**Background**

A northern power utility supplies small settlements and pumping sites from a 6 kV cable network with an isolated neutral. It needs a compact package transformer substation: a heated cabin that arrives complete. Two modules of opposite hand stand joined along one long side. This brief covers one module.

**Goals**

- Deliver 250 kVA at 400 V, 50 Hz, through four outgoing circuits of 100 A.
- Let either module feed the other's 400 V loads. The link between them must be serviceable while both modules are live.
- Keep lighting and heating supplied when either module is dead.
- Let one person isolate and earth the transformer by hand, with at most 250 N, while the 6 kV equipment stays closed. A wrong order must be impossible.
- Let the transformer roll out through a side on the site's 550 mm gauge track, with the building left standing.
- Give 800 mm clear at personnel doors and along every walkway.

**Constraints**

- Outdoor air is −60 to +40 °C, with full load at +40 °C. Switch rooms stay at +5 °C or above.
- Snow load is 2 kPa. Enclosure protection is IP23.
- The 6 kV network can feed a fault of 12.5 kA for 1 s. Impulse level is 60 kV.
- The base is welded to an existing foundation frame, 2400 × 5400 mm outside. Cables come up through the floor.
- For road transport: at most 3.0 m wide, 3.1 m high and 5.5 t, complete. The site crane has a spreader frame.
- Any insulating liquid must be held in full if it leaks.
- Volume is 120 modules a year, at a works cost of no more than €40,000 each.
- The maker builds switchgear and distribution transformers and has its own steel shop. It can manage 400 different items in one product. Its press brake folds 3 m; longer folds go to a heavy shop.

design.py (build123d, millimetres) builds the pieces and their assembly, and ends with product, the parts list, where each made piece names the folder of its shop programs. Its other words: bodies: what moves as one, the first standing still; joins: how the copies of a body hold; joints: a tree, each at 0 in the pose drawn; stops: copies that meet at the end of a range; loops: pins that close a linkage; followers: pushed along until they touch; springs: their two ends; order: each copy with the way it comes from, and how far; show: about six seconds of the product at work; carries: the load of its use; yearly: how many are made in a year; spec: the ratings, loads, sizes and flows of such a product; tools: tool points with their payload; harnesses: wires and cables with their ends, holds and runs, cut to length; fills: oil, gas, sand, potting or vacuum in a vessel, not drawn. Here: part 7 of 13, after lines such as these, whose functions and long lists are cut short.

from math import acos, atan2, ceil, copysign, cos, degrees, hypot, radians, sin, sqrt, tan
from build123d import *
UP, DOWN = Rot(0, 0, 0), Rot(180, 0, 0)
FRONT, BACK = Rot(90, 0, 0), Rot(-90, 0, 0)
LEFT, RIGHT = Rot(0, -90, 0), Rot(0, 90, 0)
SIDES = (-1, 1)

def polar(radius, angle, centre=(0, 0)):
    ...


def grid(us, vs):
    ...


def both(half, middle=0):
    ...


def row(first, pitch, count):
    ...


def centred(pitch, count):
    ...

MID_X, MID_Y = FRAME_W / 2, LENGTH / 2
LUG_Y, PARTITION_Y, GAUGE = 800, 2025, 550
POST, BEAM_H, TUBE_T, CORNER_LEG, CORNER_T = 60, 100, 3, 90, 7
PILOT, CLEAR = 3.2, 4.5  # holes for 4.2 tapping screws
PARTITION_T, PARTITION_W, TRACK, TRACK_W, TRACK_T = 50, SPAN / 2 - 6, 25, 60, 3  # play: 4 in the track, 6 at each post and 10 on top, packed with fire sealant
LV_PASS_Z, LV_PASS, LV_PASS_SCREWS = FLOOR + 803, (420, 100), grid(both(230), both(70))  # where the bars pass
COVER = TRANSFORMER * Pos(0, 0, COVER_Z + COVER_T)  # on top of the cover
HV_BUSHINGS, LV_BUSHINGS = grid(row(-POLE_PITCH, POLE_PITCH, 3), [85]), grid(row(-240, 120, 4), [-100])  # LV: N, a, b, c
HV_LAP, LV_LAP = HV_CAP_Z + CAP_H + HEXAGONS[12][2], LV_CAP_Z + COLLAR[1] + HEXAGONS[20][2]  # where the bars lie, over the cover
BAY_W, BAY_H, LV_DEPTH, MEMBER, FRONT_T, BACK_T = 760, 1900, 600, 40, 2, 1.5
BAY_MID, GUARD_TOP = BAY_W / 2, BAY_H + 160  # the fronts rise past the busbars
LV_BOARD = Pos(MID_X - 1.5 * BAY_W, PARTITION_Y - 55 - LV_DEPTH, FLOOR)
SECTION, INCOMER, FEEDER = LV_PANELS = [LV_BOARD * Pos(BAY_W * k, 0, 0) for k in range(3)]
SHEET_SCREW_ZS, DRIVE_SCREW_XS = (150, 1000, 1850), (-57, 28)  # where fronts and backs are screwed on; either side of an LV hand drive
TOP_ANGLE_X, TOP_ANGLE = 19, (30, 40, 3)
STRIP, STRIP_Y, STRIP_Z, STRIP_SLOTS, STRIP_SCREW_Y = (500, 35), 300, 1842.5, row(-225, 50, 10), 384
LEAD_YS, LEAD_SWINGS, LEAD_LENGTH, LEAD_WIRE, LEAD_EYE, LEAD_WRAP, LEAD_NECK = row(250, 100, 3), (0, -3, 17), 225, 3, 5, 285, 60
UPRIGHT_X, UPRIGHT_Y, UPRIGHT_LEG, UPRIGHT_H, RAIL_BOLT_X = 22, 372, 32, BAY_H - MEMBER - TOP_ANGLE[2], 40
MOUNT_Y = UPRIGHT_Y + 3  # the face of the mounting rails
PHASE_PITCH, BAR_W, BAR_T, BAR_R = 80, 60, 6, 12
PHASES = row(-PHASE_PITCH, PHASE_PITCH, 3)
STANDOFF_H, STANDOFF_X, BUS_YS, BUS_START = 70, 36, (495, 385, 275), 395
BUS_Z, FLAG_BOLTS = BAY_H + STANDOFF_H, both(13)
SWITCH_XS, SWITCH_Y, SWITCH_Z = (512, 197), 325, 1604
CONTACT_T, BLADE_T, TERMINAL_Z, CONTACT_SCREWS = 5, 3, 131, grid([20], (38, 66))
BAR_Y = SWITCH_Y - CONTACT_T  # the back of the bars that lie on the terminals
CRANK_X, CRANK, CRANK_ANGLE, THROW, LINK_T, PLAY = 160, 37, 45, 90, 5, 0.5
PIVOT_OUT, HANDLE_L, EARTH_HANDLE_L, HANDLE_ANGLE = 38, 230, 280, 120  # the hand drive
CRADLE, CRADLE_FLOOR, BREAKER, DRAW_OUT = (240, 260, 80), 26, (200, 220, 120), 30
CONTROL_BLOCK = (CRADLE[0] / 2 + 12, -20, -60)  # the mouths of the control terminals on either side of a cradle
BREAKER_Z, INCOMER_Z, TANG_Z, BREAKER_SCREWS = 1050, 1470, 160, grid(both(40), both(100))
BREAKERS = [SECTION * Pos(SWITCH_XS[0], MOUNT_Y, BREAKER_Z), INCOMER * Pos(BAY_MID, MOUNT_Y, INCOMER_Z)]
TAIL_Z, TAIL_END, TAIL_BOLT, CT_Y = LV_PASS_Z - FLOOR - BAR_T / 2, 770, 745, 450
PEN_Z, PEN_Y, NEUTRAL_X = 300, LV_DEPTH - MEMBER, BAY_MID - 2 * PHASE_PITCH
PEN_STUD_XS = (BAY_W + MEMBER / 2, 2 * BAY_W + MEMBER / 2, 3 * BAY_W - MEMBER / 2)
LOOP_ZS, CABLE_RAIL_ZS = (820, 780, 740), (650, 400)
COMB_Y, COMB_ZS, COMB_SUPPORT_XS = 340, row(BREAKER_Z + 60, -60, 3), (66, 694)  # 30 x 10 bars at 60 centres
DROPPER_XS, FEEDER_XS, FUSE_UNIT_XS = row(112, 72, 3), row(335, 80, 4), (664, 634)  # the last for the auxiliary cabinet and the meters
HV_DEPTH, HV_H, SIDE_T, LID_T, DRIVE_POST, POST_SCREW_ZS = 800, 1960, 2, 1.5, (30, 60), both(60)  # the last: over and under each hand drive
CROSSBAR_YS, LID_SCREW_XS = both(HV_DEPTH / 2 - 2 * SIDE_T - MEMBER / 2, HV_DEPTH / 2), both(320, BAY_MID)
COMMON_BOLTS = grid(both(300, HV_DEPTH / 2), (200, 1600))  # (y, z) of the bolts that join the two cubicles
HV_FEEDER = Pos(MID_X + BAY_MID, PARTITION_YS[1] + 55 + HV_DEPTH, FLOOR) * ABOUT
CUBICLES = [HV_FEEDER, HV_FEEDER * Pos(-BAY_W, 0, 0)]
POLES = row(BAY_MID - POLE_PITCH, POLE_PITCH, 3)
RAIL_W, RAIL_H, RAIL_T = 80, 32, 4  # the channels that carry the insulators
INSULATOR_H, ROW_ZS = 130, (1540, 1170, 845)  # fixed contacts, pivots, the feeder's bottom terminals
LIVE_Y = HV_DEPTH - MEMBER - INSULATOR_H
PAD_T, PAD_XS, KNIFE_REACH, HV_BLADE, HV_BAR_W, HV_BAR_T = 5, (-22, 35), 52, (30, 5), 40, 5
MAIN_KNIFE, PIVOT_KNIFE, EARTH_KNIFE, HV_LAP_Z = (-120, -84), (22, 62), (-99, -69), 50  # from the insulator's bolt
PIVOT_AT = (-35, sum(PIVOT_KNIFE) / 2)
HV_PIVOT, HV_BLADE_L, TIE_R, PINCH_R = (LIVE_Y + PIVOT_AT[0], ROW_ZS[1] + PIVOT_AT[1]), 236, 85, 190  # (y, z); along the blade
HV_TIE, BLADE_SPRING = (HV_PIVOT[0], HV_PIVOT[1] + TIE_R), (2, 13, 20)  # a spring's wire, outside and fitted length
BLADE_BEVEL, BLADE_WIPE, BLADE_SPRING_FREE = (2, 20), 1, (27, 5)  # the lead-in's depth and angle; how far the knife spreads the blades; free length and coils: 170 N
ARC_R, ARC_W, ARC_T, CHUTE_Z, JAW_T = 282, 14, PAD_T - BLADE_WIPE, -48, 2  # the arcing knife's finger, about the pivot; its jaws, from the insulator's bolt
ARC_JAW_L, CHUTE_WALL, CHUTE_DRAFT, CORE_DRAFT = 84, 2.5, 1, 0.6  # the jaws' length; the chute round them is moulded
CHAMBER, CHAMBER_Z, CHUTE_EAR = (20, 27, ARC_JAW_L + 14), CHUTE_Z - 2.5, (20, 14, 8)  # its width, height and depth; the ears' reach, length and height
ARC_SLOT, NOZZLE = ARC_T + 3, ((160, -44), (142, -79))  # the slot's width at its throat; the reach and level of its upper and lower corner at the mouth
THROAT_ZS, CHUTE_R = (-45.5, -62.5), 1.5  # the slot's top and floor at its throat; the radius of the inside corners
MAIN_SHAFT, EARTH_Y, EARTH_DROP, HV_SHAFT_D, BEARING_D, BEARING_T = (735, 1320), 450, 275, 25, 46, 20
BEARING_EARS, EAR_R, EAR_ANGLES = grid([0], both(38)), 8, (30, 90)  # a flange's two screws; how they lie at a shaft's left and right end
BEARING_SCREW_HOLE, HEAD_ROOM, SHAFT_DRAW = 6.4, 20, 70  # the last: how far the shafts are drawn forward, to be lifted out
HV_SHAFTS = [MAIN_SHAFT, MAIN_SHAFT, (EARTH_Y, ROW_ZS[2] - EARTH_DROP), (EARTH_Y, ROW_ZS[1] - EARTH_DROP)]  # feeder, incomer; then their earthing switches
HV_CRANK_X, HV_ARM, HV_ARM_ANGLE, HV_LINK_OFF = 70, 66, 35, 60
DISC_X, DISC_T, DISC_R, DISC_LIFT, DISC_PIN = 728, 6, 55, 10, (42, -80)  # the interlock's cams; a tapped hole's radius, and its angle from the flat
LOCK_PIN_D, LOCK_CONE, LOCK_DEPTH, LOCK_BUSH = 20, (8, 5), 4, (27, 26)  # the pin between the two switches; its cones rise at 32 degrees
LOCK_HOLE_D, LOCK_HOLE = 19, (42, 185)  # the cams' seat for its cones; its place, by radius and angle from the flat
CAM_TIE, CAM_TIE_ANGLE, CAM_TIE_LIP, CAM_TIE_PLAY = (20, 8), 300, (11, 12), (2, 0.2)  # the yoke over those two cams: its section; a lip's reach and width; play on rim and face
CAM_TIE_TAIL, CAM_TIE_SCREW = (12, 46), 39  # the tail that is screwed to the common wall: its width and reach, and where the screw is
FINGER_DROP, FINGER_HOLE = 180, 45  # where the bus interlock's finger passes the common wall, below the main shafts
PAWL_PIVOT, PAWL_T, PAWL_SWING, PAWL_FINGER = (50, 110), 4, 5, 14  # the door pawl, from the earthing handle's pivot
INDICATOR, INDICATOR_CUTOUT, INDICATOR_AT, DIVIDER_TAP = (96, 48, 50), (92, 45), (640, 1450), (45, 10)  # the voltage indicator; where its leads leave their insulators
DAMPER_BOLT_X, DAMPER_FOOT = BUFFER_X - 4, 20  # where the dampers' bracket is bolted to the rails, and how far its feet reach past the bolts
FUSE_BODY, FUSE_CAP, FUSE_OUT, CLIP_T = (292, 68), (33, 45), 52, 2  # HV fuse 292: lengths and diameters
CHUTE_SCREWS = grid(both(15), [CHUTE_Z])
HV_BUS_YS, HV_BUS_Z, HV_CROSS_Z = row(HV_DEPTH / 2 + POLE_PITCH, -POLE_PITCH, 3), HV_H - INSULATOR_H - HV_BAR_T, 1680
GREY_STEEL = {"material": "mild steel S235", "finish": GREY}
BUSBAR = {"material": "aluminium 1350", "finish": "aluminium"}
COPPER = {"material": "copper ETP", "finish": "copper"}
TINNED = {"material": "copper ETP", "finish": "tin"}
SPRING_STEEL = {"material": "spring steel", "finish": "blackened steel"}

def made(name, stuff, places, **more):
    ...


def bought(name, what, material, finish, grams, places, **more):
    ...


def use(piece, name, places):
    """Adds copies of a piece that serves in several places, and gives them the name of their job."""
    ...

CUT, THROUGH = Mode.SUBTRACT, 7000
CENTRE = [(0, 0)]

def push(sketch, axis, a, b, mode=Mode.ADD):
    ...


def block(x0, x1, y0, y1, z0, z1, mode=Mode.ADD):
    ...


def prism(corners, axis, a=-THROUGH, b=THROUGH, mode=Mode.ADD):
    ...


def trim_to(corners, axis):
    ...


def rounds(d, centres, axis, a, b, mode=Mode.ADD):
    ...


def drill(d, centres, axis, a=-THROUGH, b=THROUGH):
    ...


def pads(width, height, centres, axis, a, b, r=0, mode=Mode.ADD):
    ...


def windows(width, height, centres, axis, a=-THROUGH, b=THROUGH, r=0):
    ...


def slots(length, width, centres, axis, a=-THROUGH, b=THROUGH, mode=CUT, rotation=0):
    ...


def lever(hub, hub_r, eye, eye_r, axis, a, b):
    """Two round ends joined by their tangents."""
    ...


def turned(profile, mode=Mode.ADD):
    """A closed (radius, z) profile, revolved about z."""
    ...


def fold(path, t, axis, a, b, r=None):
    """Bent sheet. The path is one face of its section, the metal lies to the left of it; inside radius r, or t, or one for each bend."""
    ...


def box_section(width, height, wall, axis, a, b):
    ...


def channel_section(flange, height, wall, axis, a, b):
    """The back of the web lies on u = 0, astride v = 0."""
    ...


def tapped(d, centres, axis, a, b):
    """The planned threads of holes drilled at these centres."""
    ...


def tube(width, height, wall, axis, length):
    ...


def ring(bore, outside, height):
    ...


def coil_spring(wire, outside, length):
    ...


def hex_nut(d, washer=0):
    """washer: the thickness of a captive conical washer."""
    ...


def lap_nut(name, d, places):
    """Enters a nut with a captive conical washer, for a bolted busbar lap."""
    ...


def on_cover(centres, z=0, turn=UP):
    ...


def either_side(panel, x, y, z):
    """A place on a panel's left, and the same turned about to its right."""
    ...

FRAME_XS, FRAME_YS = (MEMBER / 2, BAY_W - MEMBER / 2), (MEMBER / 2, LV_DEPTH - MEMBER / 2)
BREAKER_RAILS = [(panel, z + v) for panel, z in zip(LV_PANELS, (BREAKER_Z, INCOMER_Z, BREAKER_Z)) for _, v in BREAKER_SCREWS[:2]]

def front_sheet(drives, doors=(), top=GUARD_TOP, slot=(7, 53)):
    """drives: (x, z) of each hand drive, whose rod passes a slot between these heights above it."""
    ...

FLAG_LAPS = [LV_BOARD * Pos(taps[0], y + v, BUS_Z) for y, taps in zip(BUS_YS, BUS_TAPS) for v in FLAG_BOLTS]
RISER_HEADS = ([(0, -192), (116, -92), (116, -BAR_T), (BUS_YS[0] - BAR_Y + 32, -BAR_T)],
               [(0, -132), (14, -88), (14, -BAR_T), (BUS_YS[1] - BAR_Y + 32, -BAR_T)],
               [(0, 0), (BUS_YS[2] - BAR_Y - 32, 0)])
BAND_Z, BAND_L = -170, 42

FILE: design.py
def riser(phase, foot, hole, flag=()):
    """foot: the lower part of its way; hole: (diameter, z) of its lower lap; flag: the holes at its top, where it isn't welded."""
    with BuildPart() as p:
        fold([*foot, *RISER_HEADS[phase]], BAR_T, "x", *both(BAR_W / 2), BAR_R)
        drill(hole[0], [(0, hole[1])], "y")
        drill(9, grid([0], [BUS_YS[phase] - BAR_Y + v for v in flag]), "z", -BAR_T, 0)
    return p.part


def switch_riser(phase):
    lap = SWITCH_Z + TERMINAL_Z - BUS_Z
    return riser(phase, [(0, lap - 32)], (17, lap), FLAG_BOLTS)


def incomer_riser(phase):
    lap = INCOMER_Z + TANG_Z - BUS_Z
    return riser(phase, [(0, lap - 24)], (13.5, lap))


def dropper(phase):
    lap, step = COMB_ZS[phase] - BUS_Z, COMB_Y - BAR_Y
    return riser(phase, [(step, lap - 15), (step, lap + 20), (0, lap + 46)], (11, lap))


def risers_at(phase):
    return [SECTION * Pos(x + PHASES[phase], BAR_Y, BUS_Z) for x in SWITCH_XS]


def section_loop(phase):
    """From the twin's isolator, under the section breaker and up to its lower terminal"""
    reach, run = SWITCH_XS[0] - SWITCH_XS[1], 110
    laps = [z - LOOP_ZS[phase] for z in (SWITCH_Z - TERMINAL_Z, BREAKER_Z - TANG_Z)]
    with BuildPart() as p:
        for x, lap, d in zip((0, reach), laps, (17, 13.5)):
            fold([(-run, 0), (0, 0), (0, lap + 24)], BAR_T, "x", *both(BAR_W / 2, x), BAR_R)
            drill(d, [(x, lap)], "y")
        block(0, reach, -run, BAR_W - run, 0, BAR_T)
    return p.part


def phase_band():
    with BuildPart() as p:
        pads(BAR_W + 1.2, BAR_T + 1.2, [(0, -BAR_T / 2)], "z", 0, BAND_L, r=0.6)
        windows(BAR_W, BAR_T, [(0, -BAR_T / 2)], "z")
    return p.part


@made("Section riser A", BUSBAR, risers_at(0))
def make_section_riser_a():
    return switch_riser(0)


@made("Incomer riser A", BUSBAR, [INCOMER * Pos(BAY_MID + PHASES[0], BAR_Y, BUS_Z)])
def make_incomer_riser_a():
    return incomer_riser(0)


@made("Dropper A", BUSBAR, [FEEDER * Pos(DROPPER_XS[0], BAR_Y, BUS_Z)])
def make_dropper_a():
    return dropper(0)


@made("Section loop A", BUSBAR, [SECTION * Pos(SWITCH_XS[1] + PHASES[0], BAR_Y, LOOP_ZS[0])])
def make_section_loop_a():
    return section_loop(0)


@made("Section riser B", BUSBAR, risers_at(1))
def make_section_riser_b():
    return switch_riser(1)


@made("Incomer riser B", BUSBAR, [INCOMER * Pos(BAY_MID + PHASES[1], BAR_Y, BUS_Z)])
def make_incomer_riser_b():
    return incomer_riser(1)


@made("Dropper B", BUSBAR, [FEEDER * Pos(DROPPER_XS[1], BAR_Y, BUS_Z)])
def make_dropper_b():
    return dropper(1)


@made("Section loop B", BUSBAR, [SECTION * Pos(SWITCH_XS[1] + PHASES[1], BAR_Y, LOOP_ZS[1])])
def make_section_loop_b():
    return section_loop(1)


@made("Section riser C", BUSBAR, risers_at(2))
def make_section_riser_c():
    return switch_riser(2)


@made("Incomer riser C", BUSBAR, [INCOMER * Pos(BAY_MID + PHASES[2], BAR_Y, BUS_Z)])
def make_incomer_riser_c():
    return incomer_riser(2)


@made("Dropper C", BUSBAR, [FEEDER * Pos(DROPPER_XS[2], BAR_Y, BUS_Z)])
def make_dropper_c():
    return dropper(2)


@made("Section loop C", BUSBAR, [SECTION * Pos(SWITCH_XS[1] + PHASES[2], BAR_Y, LOOP_ZS[2])])
def make_section_loop_c():
    return section_loop(2)


use("M8x25 bolt", "Flag bolt", [lap * Pos(0, 0, BAR_T) for lap in FLAG_LAPS])
use("M8 washer nut", "Flag nut", [lap * Pos(0, 0, -BAR_T) * DOWN for lap in FLAG_LAPS])


# The earth leads hang ready for the surge arresters, which are fitted on site.
LEAD_STUDS = [INCOMER * Pos(UPRIGHT_X, y, STRIP_Z) for y in LEAD_YS]
LEADS = [stud * Pos(LEAD_WIRE / 2, 0, 0) * Rot(swing, 0, 0) for stud, swing in zip(LEAD_STUDS, LEAD_SWINGS)]


@made("Earth lead", COPPER, LEADS)
def make_earth_lead():
    """Its upper eye is wrapped round the bolt; the lower one is set back onto the wire's line."""
    with BuildPart() as p:
        with BuildLine(Plane.YZ) as path:
            eye = JernArc(polar(LEAD_EYE, 180 - LEAD_WRAP), polar(1, 270 - LEAD_WRAP), LEAD_EYE, LEAD_WRAP)
            stem = PolarLine(eye @ 1, LEAD_LENGTH, -90)
            neck = JernArc(stem @ 1, stem % 1, LEAD_EYE, -LEAD_NECK)
            JernArc(neck @ 1, neck % 1, LEAD_EYE, LEAD_WRAP)
        with BuildSketch(Plane(path.wire() @ 0, z_dir=path.wire() % 0)):
            Circle(LEAD_WIRE / 2)
        sweep(path=path.wire())
    return p.part


@bought("Lead sleeve", "heat-shrink sleeve 6, white, 205 long", "PE", "#eadfcf plastic", 3, [lead * Pos(0, -LEAD_EYE, 2 - LEAD_LENGTH) for lead in LEADS], flexible=True)
def make_lead_sleeve():
    return ring(LEAD_WIRE, LEAD_WIRE + 2, LEAD_LENGTH - 20)


use("M6x16 bolt", "Lead bolt", [stud * Pos(-TOP_ANGLE[2], 0, 0) * LEFT for stud in LEAD_STUDS])
use("M6 washer nut", "Lead nut", [stud * Pos(LEAD_WIRE, 0, 0) * RIGHT for stud in LEAD_STUDS])


SLANT = degrees(atan2(RISER_HEADS[0][1][0], RISER_HEADS[0][1][1] - RISER_HEADS[0][0][1]))


@bought("Yellow sleeve", "heat-shrink sleeve 50, yellow", "PE", "#d9c32a plastic", 3,
        [place * Pos(0, *RISER_HEADS[0][0]) * Rot(-SLANT, 0, 0) * Pos(0, 0, 70) for place in risers_at(0)], flexible=True)
def make_yellow_sleeve():
    return phase_band()


@bought("Green sleeve", "heat-shrink sleeve 50, green", "PE", "#1d9683 plastic", 3, [place * Pos(0, 0, BAND_Z - 8) for place in risers_at(1)], flexible=True)
def make_green_sleeve():
    return phase_band()


@bought("Red sleeve", "heat-shrink sleeve 50, red", "PE", "#dc2a2e plastic", 3, [place * Pos(0, 0, BAND_Z) for place in risers_at(2)], flexible=True)
def make_red_sleeve():
    return phase_band()


TANG_Y = BAR_Y - MOUNT_Y
TANGS = [breaker * Pos(x, TANG_Y, z) for breaker in BREAKERS for z in both(TANG_Z) for x in PHASES]


@made("Section link", BUSBAR, TANGS[3:6])
def make_section_link():
    length = SWITCH_Z - TERMINAL_Z - BREAKER_Z - TANG_Z
    with BuildPart() as p:
        block(*both(BAR_W / 2), -BAR_T, 0, -24, length + 30)
        drill(13.5, CENTRE, "y")
        drill(17, [(0, length)], "y")
    return p.part


# ======================================================================== LV breakers, feeders and the link to the transformer
MAIN_BREAKER = "withdrawable moulded-case circuit breaker 3P 400 V 400 A 25 kA, with auxiliary contact and shunt trip 230 V"


@bought("Breaker cradle", MAIN_BREAKER, "BMC", "#8d8f8c plastic", 3500, BREAKERS, threads=tapped(12, grid(PHASES, both(TANG_Z)), "y", TANG_Y, TANG_Y + 16))
def make_breaker_cradle():
    reach, y, z = CONTROL_BLOCK
    with BuildPart() as p:
        pads(*CRADLE[:2], CENTRE, "y", -CRADLE[2], 0, r=5)
        pads(20, 32, [(y, z)], "x", *both(reach))
        for side in SIDES:
            windows(5, 4, grid([y], [z + v for v in centred(6, 4)]), "x", side * (reach - 8), side * reach)
        pads(50, 2 * TANG_Z + 44, grid(PHASES, [0]), "y", TANG_Y, TANG_Y + 6)
        rounds(22, grid(PHASES, both(TANG_Z)), "y", TANG_Y, TANG_Y + 16)
        windows(BREAKER[0] + 0.1, BREAKER[1] + 0.1, CENTRE, "y", -CRADLE[2], -CRADLE_FLOOR, r=4)
        drill(12, grid(PHASES, both(TANG_Z)), "y")
        drill(6.6, BREAKER_SCREWS, "y")
        drill(16, BREAKER_SCREWS, "y", -CRADLE[2], -20)
    return p.part


@bought("Main breaker", MAIN_BREAKER, "BMC", "#3a3c3e plastic", 6000, BREAKERS)
def make_main_breaker():
    width, height, depth = BREAKER
    with BuildPart() as p:
        pads(width, height, CENTRE, "y", -depth, -CRADLE_FLOOR, r=5)
        pads(110, 100, CENTRE, "y", -depth - 8, -depth, r=4)
        pads(36, 18, [(0, 18)], "y", -depth - 45, -depth, r=4)
        drill(16, BREAKER_SCREWS, "y")
    return p.part


use("M6x30 bolt", "Breaker screw", [breaker * Pos(u, -20, v) * FRONT for breaker in BREAKERS for u, v in BREAKER_SCREWS]
    + [FEEDER * Pos(x, MOUNT_Y - 20, z) * FRONT for x in COMB_SUPPORT_XS for _, z in BREAKER_RAILS[:2]])


use("M12x25 washer bolt", "Tang bolt", [tang * Pos(0, -BAR_T, 0) * FRONT for tang in TANGS])


@made("Bar support", {"material": "GPO-3 laminate", "finish": "#a33a2a plastic"}, [FEEDER * Pos(x, MOUNT_Y, BREAKER_Z) for x in COMB_SUPPORT_XS])
def make_bar_support():
    with BuildPart() as p:
        block(-10, 10, -20, 0, -112, 112)
        block(-10, 10, -50, 0, -88, 88)
        fillet([edge for edge in p.edges().filter_by(Axis.X).group_by(Axis.Y)[1] if abs(edge.center().Z) < 90], 3)
        windows(10.1, 36, grid([COMB_Y + 5 - MOUNT_Y], [z - BREAKER_Z for z in COMB_ZS]), "x", r=3)
        drill(6.6, grid([0], [z - BREAKER_Z for _, z in BREAKER_RAILS[:2]]), "y")
    return p.part


@made("Feeder bar", TINNED, [FEEDER * Pos(0, COMB_Y, z) for z in COMB_ZS], threads=tapped(10, grid(DROPPER_XS, [0]), "y", 0, 10))
def make_feeder_bar():
    with BuildPart() as p:
        block(COMB_SUPPORT_XS[0] - 10, COMB_SUPPORT_XS[1] + 10, 0, 10, -15, 15)  # bar 30x10
        drill(10, grid(DROPPER_XS, [0]), "y")
    return p.part


use("M10x25 washer bolt", "Dropper bolt", [FEEDER * Pos(x, COMB_Y - BAR_T, z) * FRONT for x, z in zip(DROPPER_XS, COMB_ZS)])


def bar_adaptor(width):
    """A base that hooks over the three bars."""
    pads(width, 200, CENTRE, "y", -22, 0, r=3)
    for z in COMB_ZS:
        top = z - BREAKER_Z + 15
        prism([(0, top), (10, top), (10, top - 12), (14, top - 12), (14, top + 5), (0, top + 5)], "x", *both(width / 2 - 3))


@bought("Feeder breaker", "moulded-case circuit breaker 3P 400 V 100 to 160 A 18 kA on a clip-on adaptor for 60 mm bars", "BMC", "#3a3c3e plastic", 1500,
        [FEEDER * Pos(x, COMB_Y, BREAKER_Z) for x in FEEDER_XS])
def make_feeder_breaker():
    with BuildPart() as p:
        bar_adaptor(76)
        pads(76, 130, CENTRE, "y", -92, -22, r=3)
        pads(14, 12, [(0, 10)], "y", -112, -92, r=3)
        drill(14, grid(centred(25, 3), [-50]), "z", -65, -45)  # cable terminals
    return p.part


FUSE_UNITS, FUSE_OUTLETS = [FEEDER * Pos(x, COMB_Y, BREAKER_Z) for x in FUSE_UNIT_XS], row(-30, -14, 3)


@bought("Fuse unit", "clip-on three-pole D02 fuse switch 400 V for 60 mm bars, with links of 25 A or 6 A", "PA6", "#8d8f8c plastic", 380, FUSE_UNITS)
def make_fuse_unit():
    with BuildPart() as p:
        bar_adaptor(27)
        pads(27, 200, CENTRE, "y", -68, -22, r=3)
        rounds(22, grid([0], centred(50, 3)), "y", -84, -68)
        drill(8, grid([0], FUSE_OUTLETS), "z", -100, -88)
    return p.part


@made("Incomer tail", BUSBAR, [INCOMER * Pos(BAY_MID + x, BAR_Y, TAIL_Z) for x in PHASES])
def make_incomer_tail():
    lap = INCOMER_Z - TANG_Z - TAIL_Z
    with BuildPart() as p:
        fold([(-BAR_T, lap + 24), (-BAR_T, 0), (TAIL_END - BAR_Y, 0)], BAR_T, "x", *both(BAR_W / 2), BAR_R)
        drill(13.5, [(0, lap)], "y")
        drill(13.5, [(0, TAIL_BOLT - BAR_Y)], "z")
    return p.part


@bought("Current transformer", "current transformer 400/5 A with a bar clamp", "PC", "black plastic", 450, [INCOMER * Pos(BAY_MID + x, CT_Y, TAIL_Z + BAR_T / 2) for x in PHASES])
def make_current_transformer():
    with BuildPart() as p:
        pads(77, 88, CENTRE, "y", 0, 45, r=10)
        pads(44, 14, [(0, 50)], "y", 8, 37)
        windows(BAR_W + 1, BAR_T, CENTRE, "y")
    return p.part


@made("PEN bar", BUSBAR, [LV_BOARD * Pos(0, PEN_Y, PEN_Z)])
def make_pen_bar():
    with BuildPart() as p:
        block(BAY_W - 110, 3 * BAY_W - 4, -BAR_T, 0, *both(BAR_W / 2))
        drill(11, grid([*PEN_STUD_XS, *[2 * BAY_W + x for x in FEEDER_XS]], [0]), "y")
        drill(13.5, grid((BAY_W - 80, BAY_W + NEUTRAL_X), [0]), "y")  # the first for the link to the twin
    return p.part


use("M10 weld stud", "PEN stud", [LV_BOARD * Pos(x, PEN_Y, PEN_Z) * FRONT for x in PEN_STUD_XS])
use("M10 washer nut", "PEN nut", [LV_BOARD * Pos(x, PEN_Y - BAR_T, PEN_Z) * FRONT for x in PEN_STUD_XS])


@made("Neutral tail", BUSBAR, [INCOMER * Pos(NEUTRAL_X, PEN_Y - BAR_T, PEN_Z)])
def make_neutral_tail():
    start = PEN_Y - BAR_T
    with BuildPart() as p:
        fold([(0, -BAR_W / 2), (0, TAIL_Z - PEN_Z), (TAIL_END - start, TAIL_Z - PEN_Z)], BAR_T, "x", *both(BAR_W / 2), BAR_R)
        drill(13.5, CENTRE, "y")
        drill(13.5, [(0, TAIL_BOLT - start)], "z")
    return p.part


TAIL_XS = [NEUTRAL_X - BAY_MID, *PHASES]
TAIL_LAPS = [INCOMER * Pos(BAY_MID + x, TAIL_BOLT, TAIL_Z + BAR_T) for x in TAIL_XS]
NEUTRAL_LAP = INCOMER * Pos(NEUTRAL_X, PEN_Y - BAR_T, PEN_Z) * FRONT
LV_PASS_PLATE = Pos(MID_X, PARTITION_Y + PARTITION_T / 2, LV_PASS_Z)


@made("LV pass plate", {"material": "GPO-3 laminate", "finish": "#a33a2a plastic"}, [LV_PASS_PLATE], threads=tapped(6, LV_PASS_SCREWS, "y", 0, 10))
def make_lv_pass_plate():
    with BuildPart() as p:
        pads(LV_PASS[0] + 70, LV_PASS[1] + 70, CENTRE, "y", 0, 10, r=6)
        windows(BAR_W + 8, BAR_T + 6, grid(TAIL_XS, [0]), "y", r=2)
        drill(6, LV_PASS_SCREWS, "y")
    return p.part


@bought("Bar seal", "self-adhesive fire-stop sheet 400 x 50 x 6, ceramifying silicone, slit for four bars", "silicone", "#b5482f rubber", 150, [LV_PASS_PLATE * Pos(0, 10, 0)])
def make_bar_seal():
    """Shuts the play that the bars have in the pass plate."""
    with BuildPart() as p:
        pads(400, 50, [(sum(TAIL_XS) / len(TAIL_XS), 0)], "y", 0, 6, r=5)
        windows(BAR_W, BAR_T, grid(TAIL_XS, [0]), "y")
    return p.part


BAR_SPANS = [(COVER * Pos(*bushing, LV_LAP)).position - lap.position for bushing, lap in zip(LV_BUSHINGS, TAIL_LAPS)]
BAR_REACH, BAR_RISE = BAR_SPANS[0].Y + 3, BAR_SPANS[0].Z


@made("Transformer bar", BUSBAR, [lap * Pos(span.X, span.Y, 0) * Rot(0, 0, -degrees(atan2(span.X, span.Y))) * Pos(0, -BAR_REACH, 0) for lap, span in zip(TAIL_LAPS, BAR_SPANS)])
def make_transformer_bar():
    """From its lap on a tail up to a bushing; the four fan out on their bolts. Its slot takes up 7 either way."""
    with BuildPart() as p:
        fold([(-30, 0), (60, 0), (60, BAR_RISE), (BAR_REACH + 30, BAR_RISE)], BAR_T, "x", *both(BAR_W / 2), BAR_R)
        slots(32, 13.5, CENTRE, "z", rotation=90)
        drill(22, [(0, BAR_REACH)], "z")
    return p.part


use("M12x40 washer bolt", "Lap bolt", [lap * Pos(0, 0, BAR_T) for lap in TAIL_LAPS + [NEUTRAL_LAP]])
use("M12 washer nut", "Lap nut", [lap * Pos(0, 0, -BAR_T) * DOWN for lap in TAIL_LAPS + [NEUTRAL_LAP]])


@lap_nut("LV bar nut", 20, on_cover(LV_BUSHINGS, LV_LAP + BAR_T))
def make_lv_bar_nut():
    return hex_nut(20, 2)


# ======================================================================== HV cubicles
HV_LEVER_PIN, CAM_TIE_R, CAM_TIE_WINDOW = polar(HV_ARM, HV_ARM_ANGLE, MAIN_SHAFT), DISC_R + CAM_TIE_PLAY[0], CAM_TIE[0] + CAM_TIE_LIP[0] + 2 * PLAY
INTERLOCK_ANGLES = [degrees(atan2(MAIN_SHAFT[1] - z, MAIN_SHAFT[0] - y)) for y, z in HV_SHAFTS[2:]]
LOCK_PIN_AT = polar(LOCK_HOLE[0], INTERLOCK_ANGLES[1] + THROW + LOCK_HOLE[1], MAIN_SHAFT)


def in_cubicles(*places):
    return [cubicle * place for cubicle in CUBICLES for place in places]


def hv_poles(*places):
    return in_cubicles(*[Pos(x, 0, 0) * place for x in POLES for place in places])


def on_row(k, y=0, z=0):
    return Pos(0, LIVE_Y + y, ROW_ZS[k] + z)


HV_ROWS = [(cubicle, k) for cubicle, rows in zip(CUBICLES, (3, 2)) for k in range(rows)]
BUS_SEAT = HV_FEEDER * Pos(0, (HV_DEPTH - BAY_W) / 2, HV_H) * Rot(0, 0, 90) * FRONT  # under the lid, along the common wall
HV_PADS = [cubicle * Pos(x, 0, 0) * on_row(k) for cubicle, k in HV_ROWS for x in POLES] + [BUS_SEAT * Pos(x, -INSULATOR_H, 0) for x in POLES]
CUBICLE_SIDES = [place for cubicle in CUBICLES for place in either_side(cubicle, 0, HV_DEPTH / 2, 0)]
LID_SCREWS = grid([x - BAY_W * k for k in range(2) for x in LID_SCREW_XS], CROSSBAR_YS)


def bearing_screws(k, way):
    """(y, z) in the k-th cubicle's left (1) or right side."""
    return [polar(reach, EAR_ANGLES[way < 0], shaft) for shaft in HV_SHAFTS[k::2] for _, reach in BEARING_EARS]


def on_side(way, holes):
    return [(way * (y - HV_DEPTH / 2), z) for y, z in holes]


def cubicle_side(*sites):
    """sites: each cubicle in which it serves, and whether as its left (1) or right side. The holes for the bearings' screws fix the distance between the two shafts."""
    half = HV_DEPTH / 2
    with BuildPart() as p:
        fold([(MEMBER, half), (0, half), (0, -half), (MEMBER, -half)], SIDE_T, "z", 0, HV_H)
        drill(BEARING_SCREW_HOLE, [hole for k, way in sites for hole in on_side(way, bearing_screws(k, way))], "x")
        drill(PILOT, grid(FRAME_XS[:1], SHEET_SCREW_ZS), "y")
    return p.part


@made("Cubicle side", GREY_STEEL, CUBICLE_SIDES[::3])
def make_cubicle_side():
    """Two of them, back to back, are the common wall. The bus interlock's finger leaves by a slot, which the other sheet covers."""
    sites, finger = ((0, 1), (1, -1)), polar((DISC_LIFT - LINK_T) / 2 - FINGER_DROP, INTERLOCK_ANGLES[0], MAIN_SHAFT)
    (y, z), tie = on_side(1, [finger])[0], polar(CAM_TIE_R + CAM_TIE_WINDOW / 2, CAM_TIE_ANGLE, MAIN_SHAFT)
    with BuildPart() as p:
        add(cubicle_side(*sites))
        windows(600, 2 * (HV_H - HV_CROSS_Z), [(0, HV_H)], "x", r=20)  # 100 clear of the bus
        drill(HEAD_ROOM, [hole for k, way in sites for hole in on_side(way, bearing_screws(1 - k, -way))], "x")  # for the neighbour's screws
        drill(9, on_side(1, COMMON_BOLTS), "x")
        for d, at in ((LOCK_BUSH[0] + 0.2, LOCK_PIN_AT), (FINGER_HOLE, finger), (CLEAR, polar(CAM_TIE_R + CAM_TIE_SCREW, CAM_TIE_ANGLE, MAIN_SHAFT))):
            drill(d, on_side(1, [at]) + on_side(-1, [at]), "x")
        slots(SHAFT_DRAW + FINGER_HOLE, FINGER_HOLE, [(y - SHAFT_DRAW / 2, z)], "x")
        slots(HV_H - z + FINGER_HOLE, FINGER_HOLE, [(y - SHAFT_DRAW, (HV_H + z) / 2)], "x", rotation=90)
        with BuildSketch() as s:
            with Locations(*[Location(*on_side(way, [tie]), way * CAM_TIE_ANGLE) for way in SIDES]):
                Rectangle(CAM_TIE_WINDOW, CAM_TIE[1] + PLAY)
        push(s.sketch, "x", 0, SIDE_T, CUT)
    return p.part


@made("Cubicle end", GREY_STEEL, CUBICLE_SIDES[1:3])
def make_cubicle_end():
    """Drilled for the bearings of either cubicle."""
    return cubicle_side((0, -1), (1, 1))


use("M8x16 bolt", "Common bolt", [HV_FEEDER * Pos(SIDE_T, *at) * RIGHT for at in COMMON_BOLTS])
use("M8 washer nut", "Common nut", [HV_FEEDER * Pos(-SIDE_T, *at) * LEFT for at in COMMON_BOLTS])


@made("Cubicle crossbar", GREY_STEEL, in_cubicles(Pos(0, CROSSBAR_YS[0], MEMBER / 2), *[Pos(0, y, HV_H - MEMBER / 2) for y in CROSSBAR_YS]))
def make_cubicle_crossbar():
    """The two at the front hold the drive post, and the two at the top take the lid's screws."""
    with BuildPart() as p:
        box_section(MEMBER, MEMBER, 2, "x", SIDE_T, BAY_W - SIDE_T)
        drill(PILOT, grid(LID_SCREW_XS, [0]), "z", 0, MEMBER)
    return p.part


@made("Cubicle lid", GREY_STEEL, [HV_FEEDER * Pos(0, 0, HV_H)])
def make_cubicle_lid():
    """The busbars hang under it, from a rail that lies on top."""
    with BuildPart() as p:
        block(*both(BAY_W), 0, HV_DEPTH, 0, LID_T)
        slots(200, 10, grid(both(140) + both(380) + both(620), row(660, 25, 4)), "z")  # arc gas leaves away from the operator
        drill(13.5, grid([0], HV_BUS_YS), "z")
        drill(CLEAR, LID_SCREWS, "z")
    return p.part


use("Tapping screw", "Lid screw", [HV_FEEDER * Pos(x, y, HV_H + LID_T) for x, y in LID_SCREWS])

@made("Insulator rail", GREY_STEEL, [cubicle * on_row(k, INSULATOR_H) for cubicle, k in HV_ROWS] + [BUS_SEAT * Pos(0, LID_T, 0)],
      threads=tapped(8, [(DAMPER_BOLT_X, 0)], "y", 0, RAIL_T))
def make_insulator_rail():
    with BuildPart() as p:
        channel_section(RAIL_H, RAIL_W, RAIL_T, "x", SIDE_T, BAY_W - SIDE_T)
        drill(13.5, grid(POLES, [0]), "y")
        drill(8, [(DAMPER_BOLT_X, 0)], "y")  # two of them carry the dampers' bracket
    return p.part


PAWL_HOLES, PAWL_ZS = [(PAWL_PIVOT[0] - PIVOT_OUT - FRONT_T, z + PAWL_PIVOT[1]) for _, z in HV_SHAFTS[2:]], (-2, -55)  # its two fingers


POST_SCREWS = [grid([HV_CRANK_X - DRIVE_POST[0] / 2], [z + v for _, z in HV_SHAFTS[k::2] for v in POST_SCREW_ZS]) for k in range(2)]
POST_TAPS = 6, sorted({(x - HV_CRANK_X, z) for holes in POST_SCREWS for x, z in holes}), "y", 0, TUBE_T


@made("Drive post", GREY_STEEL, in_cubicles(Pos(HV_CRANK_X, 0, 0)), threads=tapped(6, PAWL_HOLES, "x", 0, -TUBE_T) + tapped(*POST_TAPS))
def make_drive_post():
    """Takes the thrust of the cubicle's two hand drives."""
    with BuildPart() as p:
        with Locations((-DRIVE_POST[0] / 2, DRIVE_POST[1] / 2, MEMBER)):
            add(tube(*DRIVE_POST, TUBE_T, "z", HV_H - 2 * MEMBER))
        drill(6, PAWL_HOLES, "x", -TUBE_T, 0)
        drill(*POST_TAPS)
    return p.part


use("M6x12 flange screw", "Post screw", [cubicle * Pos(x, -FRONT_T, z) * FRONT for cubicle, holes in zip(CUBICLES, POST_SCREWS) for x, z in holes])


def hv_front(k):
    with BuildPart() as p:
        add(front_sheet([(HV_CRANK_X, z) for _, z in HV_SHAFTS[k::2]], top=HV_H, slot=(12, 52)))
        windows(PAWL_T + 3, PAWL_FINGER + 6, [(HV_CRANK_X + PLAY + PAWL_T / 2, HV_SHAFTS[k + 2][1] + z) for z in PAWL_ZS], "y")
        windows(*INDICATOR_CUTOUT, [INDICATOR_AT], "y")
        drill(6.6, POST_SCREWS[k], "y")
    return p.part


@made("HV feeder front", GREY_STEEL, CUBICLES[:1])
def make_hv_feeder_front():
    return hv_front(0)


@made("HV incomer front", GREY_STEEL, CUBICLES[1:])
def make_hv_incomer_front():
    return hv_front(1)


INSULATORS = [pad * Pos(0, INSULATOR_H, 0) * FRONT for pad in HV_PADS]
INSULATOR_THREADS = tapped(12, CENTRE, "z", 0, 20) + tapped(10, CENTRE, "z", INSULATOR_H, INSULATOR_H - 18)


@bought("Post insulator", "indoor post insulator 10 kV, 130 high", "porcelain", "#5a2f1e porcelain", 1300, INSULATORS[:6] + INSULATORS[9:12] + INSULATORS[15:], threads=INSULATOR_THREADS)
def make_post_insulator():
    ribs = [corner for z, core in ((45, 33), (73, 31), (101, 29)) for corner in ((core, z - 8), (core + 9, z - 3), (core + 9, z + 3), (core, z + 8))]
    with BuildPart() as p:
        turned([(0, 0), (39, 0), (39, 20), *ribs, (25, INSULATOR_H), (0, INSULATOR_H)])
        drill(12, CENTRE, "z", 0, 22)
        drill(10, CENTRE, "z", INSULATOR_H - 20, INSULATOR_H)
    return p.part


@bought("Divider insulator", "indoor post insulator 10 kV, 130 high, with capacitive divider and coaxial lead", "cast epoxy", "#7a3324 plastic", 1100, INSULATORS[6:9] + INSULATORS[12:15],
        threads=INSULATOR_THREADS)
def make_divider_insulator():
    """Carries a contact that an earthing switch closes on, and senses its voltage."""
    with BuildPart() as p:
        add(make_post_insulator())
        rounds(10, [(0, DIVIDER_TAP[1])], "y", -DIVIDER_TAP[0], -30)
    return p.part


INDICATORS = in_cubicles(Pos(INDICATOR_AT[0], -FRONT_T, INDICATOR_AT[1]))


@bought("Voltage indicator", "snap-in voltage indicator 96 x 48 for capacitive dividers, IEC 62271-213, three phases, with test sockets", "PC", "black plastic", 120, INDICATORS)
def make_voltage_indicator():
    """Shows, with the door shut, that the earthing switch's three contacts are dead. The dividers' current works it."""
    (width, height, depth), case = INDICATOR, INDICATOR_CUTOUT[0] / 2 - 0.2
    with BuildPart() as p:
        pads(width, height, CENTRE, "y", -5, 0, r=2)
        windows(14, 14, grid(centred(20, 3), [9]), "y", -5, -4)
        drill(4, grid(centred(20, 4), [-12]), "y", -5, -1)
        pads(2 * case, INDICATOR_CUTOUT[1] - 0.4, CENTRE, "y", 0, depth)
        prism([(-case - 0.8, FRONT_T), (case + 0.8, FRONT_T), (case, FRONT_T + 3), (-case, FRONT_T + 3)], "z", -6, 6)
    return p.part


use("M12x25 washer bolt", "Insulator bolt", [pad * Pos(0, INSULATOR_H + RAIL_T + LID_T * (k >= 3 * len(HV_ROWS)), 0) * BACK for k, pad in enumerate(HV_PADS)])
UNDER_PAD_BOLTS = [t for t in (JAW_T, CLIP_T, CLIP_T, 0, 0, 0) for _ in POLES]  # the feeder's also clamp its arcing contacts and fuse clips
use("M10x25 washer bolt", "Pad bolt", [pad * Pos(0, -PAD_T - t, 0) * FRONT for pad, t in zip(HV_PADS, UNDER_PAD_BOLTS)])


def hv_contact(seat, *knives):
    """A seat on its insulator's bolt, and a spine from which the knives are folded up; each from z to z."""
    half, ends = PAD_T / 2, sum(knives, seat)
    for (left, right), (low, high) in ((PAD_XS, seat), ((half + PAD_T + 1, PAD_XS[1]), (min(ends), max(ends)))):
        pads(right - left, high - low, [((left + right) / 2, (low + high) / 2)], "y", -PAD_T, 0, r=6)
    for low, high in knives:
        fold([(20, 0), (-half, 0), (-half, -KNIFE_REACH / 2)], PAD_T, "z", low, high)
        pads(36, high - low, [(18 - KNIFE_REACH, (low + high) / 2)], "x", -half, half, r=8)
    drill(11, CENTRE, "y")


@made("HV fixed contact", TINNED, hv_poles(on_row(0)))
def make_hv_fixed_contact():
    with BuildPart() as p:
        hv_contact(both(HV_LAP_Z + 18), MAIN_KNIFE)
        drill(11, [(0, HV_LAP_Z)], "y")
        drill(CLEAR, CHUTE_SCREWS, "y")
    return p.part


@made("HV pivot contact", TINNED, hv_poles(on_row(1))[:3])
def make_hv_pivot_contact():
    with BuildPart() as p:
        hv_contact((-22, PIVOT_KNIFE[0] - 6), PIVOT_KNIFE)
        drill(8.1, [PIVOT_AT], "x")
    return p.part


@made("HV cable contact", TINNED, hv_poles(on_row(1))[3:])
def make_hv_cable_contact():
    """The incomer's pivot; the site's cable is bolted behind it."""
    with BuildPart() as p:
        hv_contact((EARTH_KNIFE[1] + 6, PIVOT_KNIFE[0] - 6), PIVOT_KNIFE, EARTH_KNIFE)
        drill(8.1, [PIVOT_AT], "x")
        drill(11, [(0, -HV_LAP_Z)], "y")
    return p.part


@made("HV terminal", TINNED, hv_poles(on_row(2))[:3])
def make_hv_terminal():
    with BuildPart() as p:
        hv_contact((EARTH_KNIFE[1] + 6, 22), EARTH_KNIFE)
        drill(11, [(0, -HV_LAP_Z)], "y")
    return p.part


CHUTES = hv_poles(on_row(0, -PAD_T))[:3]


def jaws(back, length, knife, flare, t, a, b, middle=0, r=4, bite=0.12):
    """A hairpin with its back on y = 0. Its legs close on the knife and flare beyond it; their corners lie inside it by bite, most of which the bends take."""
    left, right = ([(middle + side * (knife / 2 + flare[1]), -t - length - flare[0]), (middle + side * (knife / 2 - bite), -t - length), (side * back / 2, -t)] for side in SIDES)
    fold(left + right[::-1], t, "z", a, b, r)


@made("Arcing contact", {"material": "phosphor bronze", "finish": "tin"}, CHUTES)
def make_arcing_contact():
    """Its jaws, sprung by ARC_JAW_SET, keep hold of the arcing knife until the main contacts are 24 apart and the spring has brought the blades up to speed."""
    with BuildPart() as p:
        jaws(15, ARC_JAW_L, ARC_T, (8, 3), JAW_T, *both(8, CHUTE_Z), middle=-BLADE_WIPE / 2)
        block(-3, 3, -JAW_T, 0, CHUTE_Z, 0)
        block(-5, 5, -JAW_T, 0, CHUTE_Z + 11, 0)
        rounds(22, CENTRE, "y", -JAW_T, 0)
        drill(11, CENTRE, "y")
    return p.part


def arc_band(width, centre, start, end, a, b, mode=Mode.ADD):
    """Along the way of the arcing knife, between two angles."""
    with BuildSketch() as s:
        with BuildLine(mode=Mode.PRIVATE):
            way = CenterArc(centre, ARC_R, start, end - start)
        SlotArc(way, width)
    push(s.sketch, "x", a, b, mode)


def chute_cores():
    """The chamber for the jaws with the holes for the screws, which are drawn toward +y, and the slot, which is drawn toward -y."""
    (width, height, depth), run = CHAMBER, NOZZLE[0][0] + 20
    with BuildPart() as chamber:
        with BuildSketch(Plane.XZ):
            with Locations((0, CHAMBER_Z)):
                Rectangle(width, height)
        extrude(amount=depth, taper=CORE_DRAFT)
        fillet(chamber.edges().group_by(Axis.Y)[0] + chamber.edges().group_by(Axis.Y)[1], CHUTE_R)
        block(-5.3, 5.3, -JAW_T - 0.3, 0, CHUTE_Z, CHAMBER_Z + height / 2 + CHUTE_WALL)
        rounds(PILOT, CHUTE_SCREWS, "y", -CHUTE_EAR[1], 0)
    with BuildPart() as slot:
        mouth = [(-run, start + (z - start) * (run - depth) / (reach - depth)) for start, (reach, z) in zip(THROAT_ZS, NOZZLE)]
        prism([(-depth, z) for z in THROAT_ZS] + mouth[::-1], "x", *both(ARC_SLOT))
        flank = [(ARC_SLOT / 2, -depth), (ARC_SLOT / 2 + (run - depth) * tan(radians(CORE_DRAFT)), -run)]
        trim_to(flank + [(-x, y) for x, y in flank[::-1]], "z")
        fillet(slot.edges().sort_by(SortBy.LENGTH)[-4:], CHUTE_R)
    return chamber.part, slot.part


@made("Arc chute", {"material": "acetal (POM)", "finish": "#e4e0d2 plastic"}, CHUTES)
def make_arc_chute():
    """The arc is drawn along a narrow slot, whose walls give off the gas that blows it out. The mould parts on x = 0."""
    (width, height, depth), (reach, length, ear), wall = CHAMBER, CHUTE_EAR, CHUTE_WALL
    nozzle = [(-y, z + side * wall) for side, start, mouth in zip((1, -1), THROAT_ZS, NOZZLE) for y, z in ((depth, start), mouth)[::side]]
    def drafted(corners, half, r):
        with BuildPart() as lump:
            with BuildSketch(Plane.YZ):
                Polygon(*corners, align=None)
            extrude(amount=half, both=True, taper=CHUTE_DRAFT)
            flanks = lump.faces().sort_by(Axis.X)
            fillet([edge for face in (flanks[0], flanks[-1]) for edge in face.edges().sort_by(Axis.Y)[1:3]], r)
        return lump.part
    with BuildPart() as p:
        add(drafted(nozzle, ARC_SLOT / 2 + wall, CHUTE_R + wall))
        add(drafted([(y, CHAMBER_Z + side * (height / 2 + wall)) for side in SIDES for y in (wall, -depth - wall)[::side]], width / 2 + wall, CHUTE_R + wall))
        add(drafted([(y, CHUTE_Z + side * ear / 2) for side in SIDES for y in (wall, -length)[::side]], reach - 1, CHUTE_R))
        block(*both(reach), 0, 2 * wall, -2 * reach + CHUTE_Z, 0, CUT)
        add(chute_cores(), mode=CUT)
    return p.part


use("Tapping screw", "Chute screw", hv_poles(*[on_row(0) * Pos(u, 0, v) * BACK for u, v in CHUTE_SCREWS])[:6])


BLADE_BACK = PAD_T / 2 + HV_BLADE[1]
BLADE_PIVOTS, PINCHES = hv_poles(Pos(0, *HV_PIVOT)), grid([0], (0, PINCH_R))


def hv_blade(side, hole, tie_hole):
    """The bevel on its leading edge gathers the fixed knife from 1.5 aside."""
    edge, (depth, angle) = HV_BLADE[0] / 2, BLADE_BEVEL
    with BuildPart() as p:
        lever((0, 0), HV_BLADE[0] / 2, (0, HV_BLADE_L), HV_BLADE[0] / 2, "x", side * PAD_T / 2, side * BLADE_BACK)
        prism([(side * PAD_T / 2, edge - depth / tan(radians(angle))), (side * (PAD_T / 2 + depth), edge), (side * PAD_T / 2, edge)], "z", mode=CUT)
        drill(hole, PINCHES, "x")
        drill(tie_hole, [(0, TIE_R)], "x")
    return p.part


@made("HV blade", COPPER, BLADE_PIVOTS, threads=tapped(6, PINCHES, "x", -PAD_T / 2, -BLADE_BACK))
def make_hv_blade():
    return hv_blade(-1, 6, 14)


@made("HV sprung blade", COPPER, BLADE_PIVOTS)
def make_hv_sprung_blade():
    return hv_blade(1, 8.1, 14.5)


@made("Blade spring", SPRING_STEEL, [pivot * Pos(BLADE_BACK, *at) * RIGHT for pivot in BLADE_PIVOTS for at in PINCHES])
def make_blade_spring():
    return coil_spring(*BLADE_SPRING)
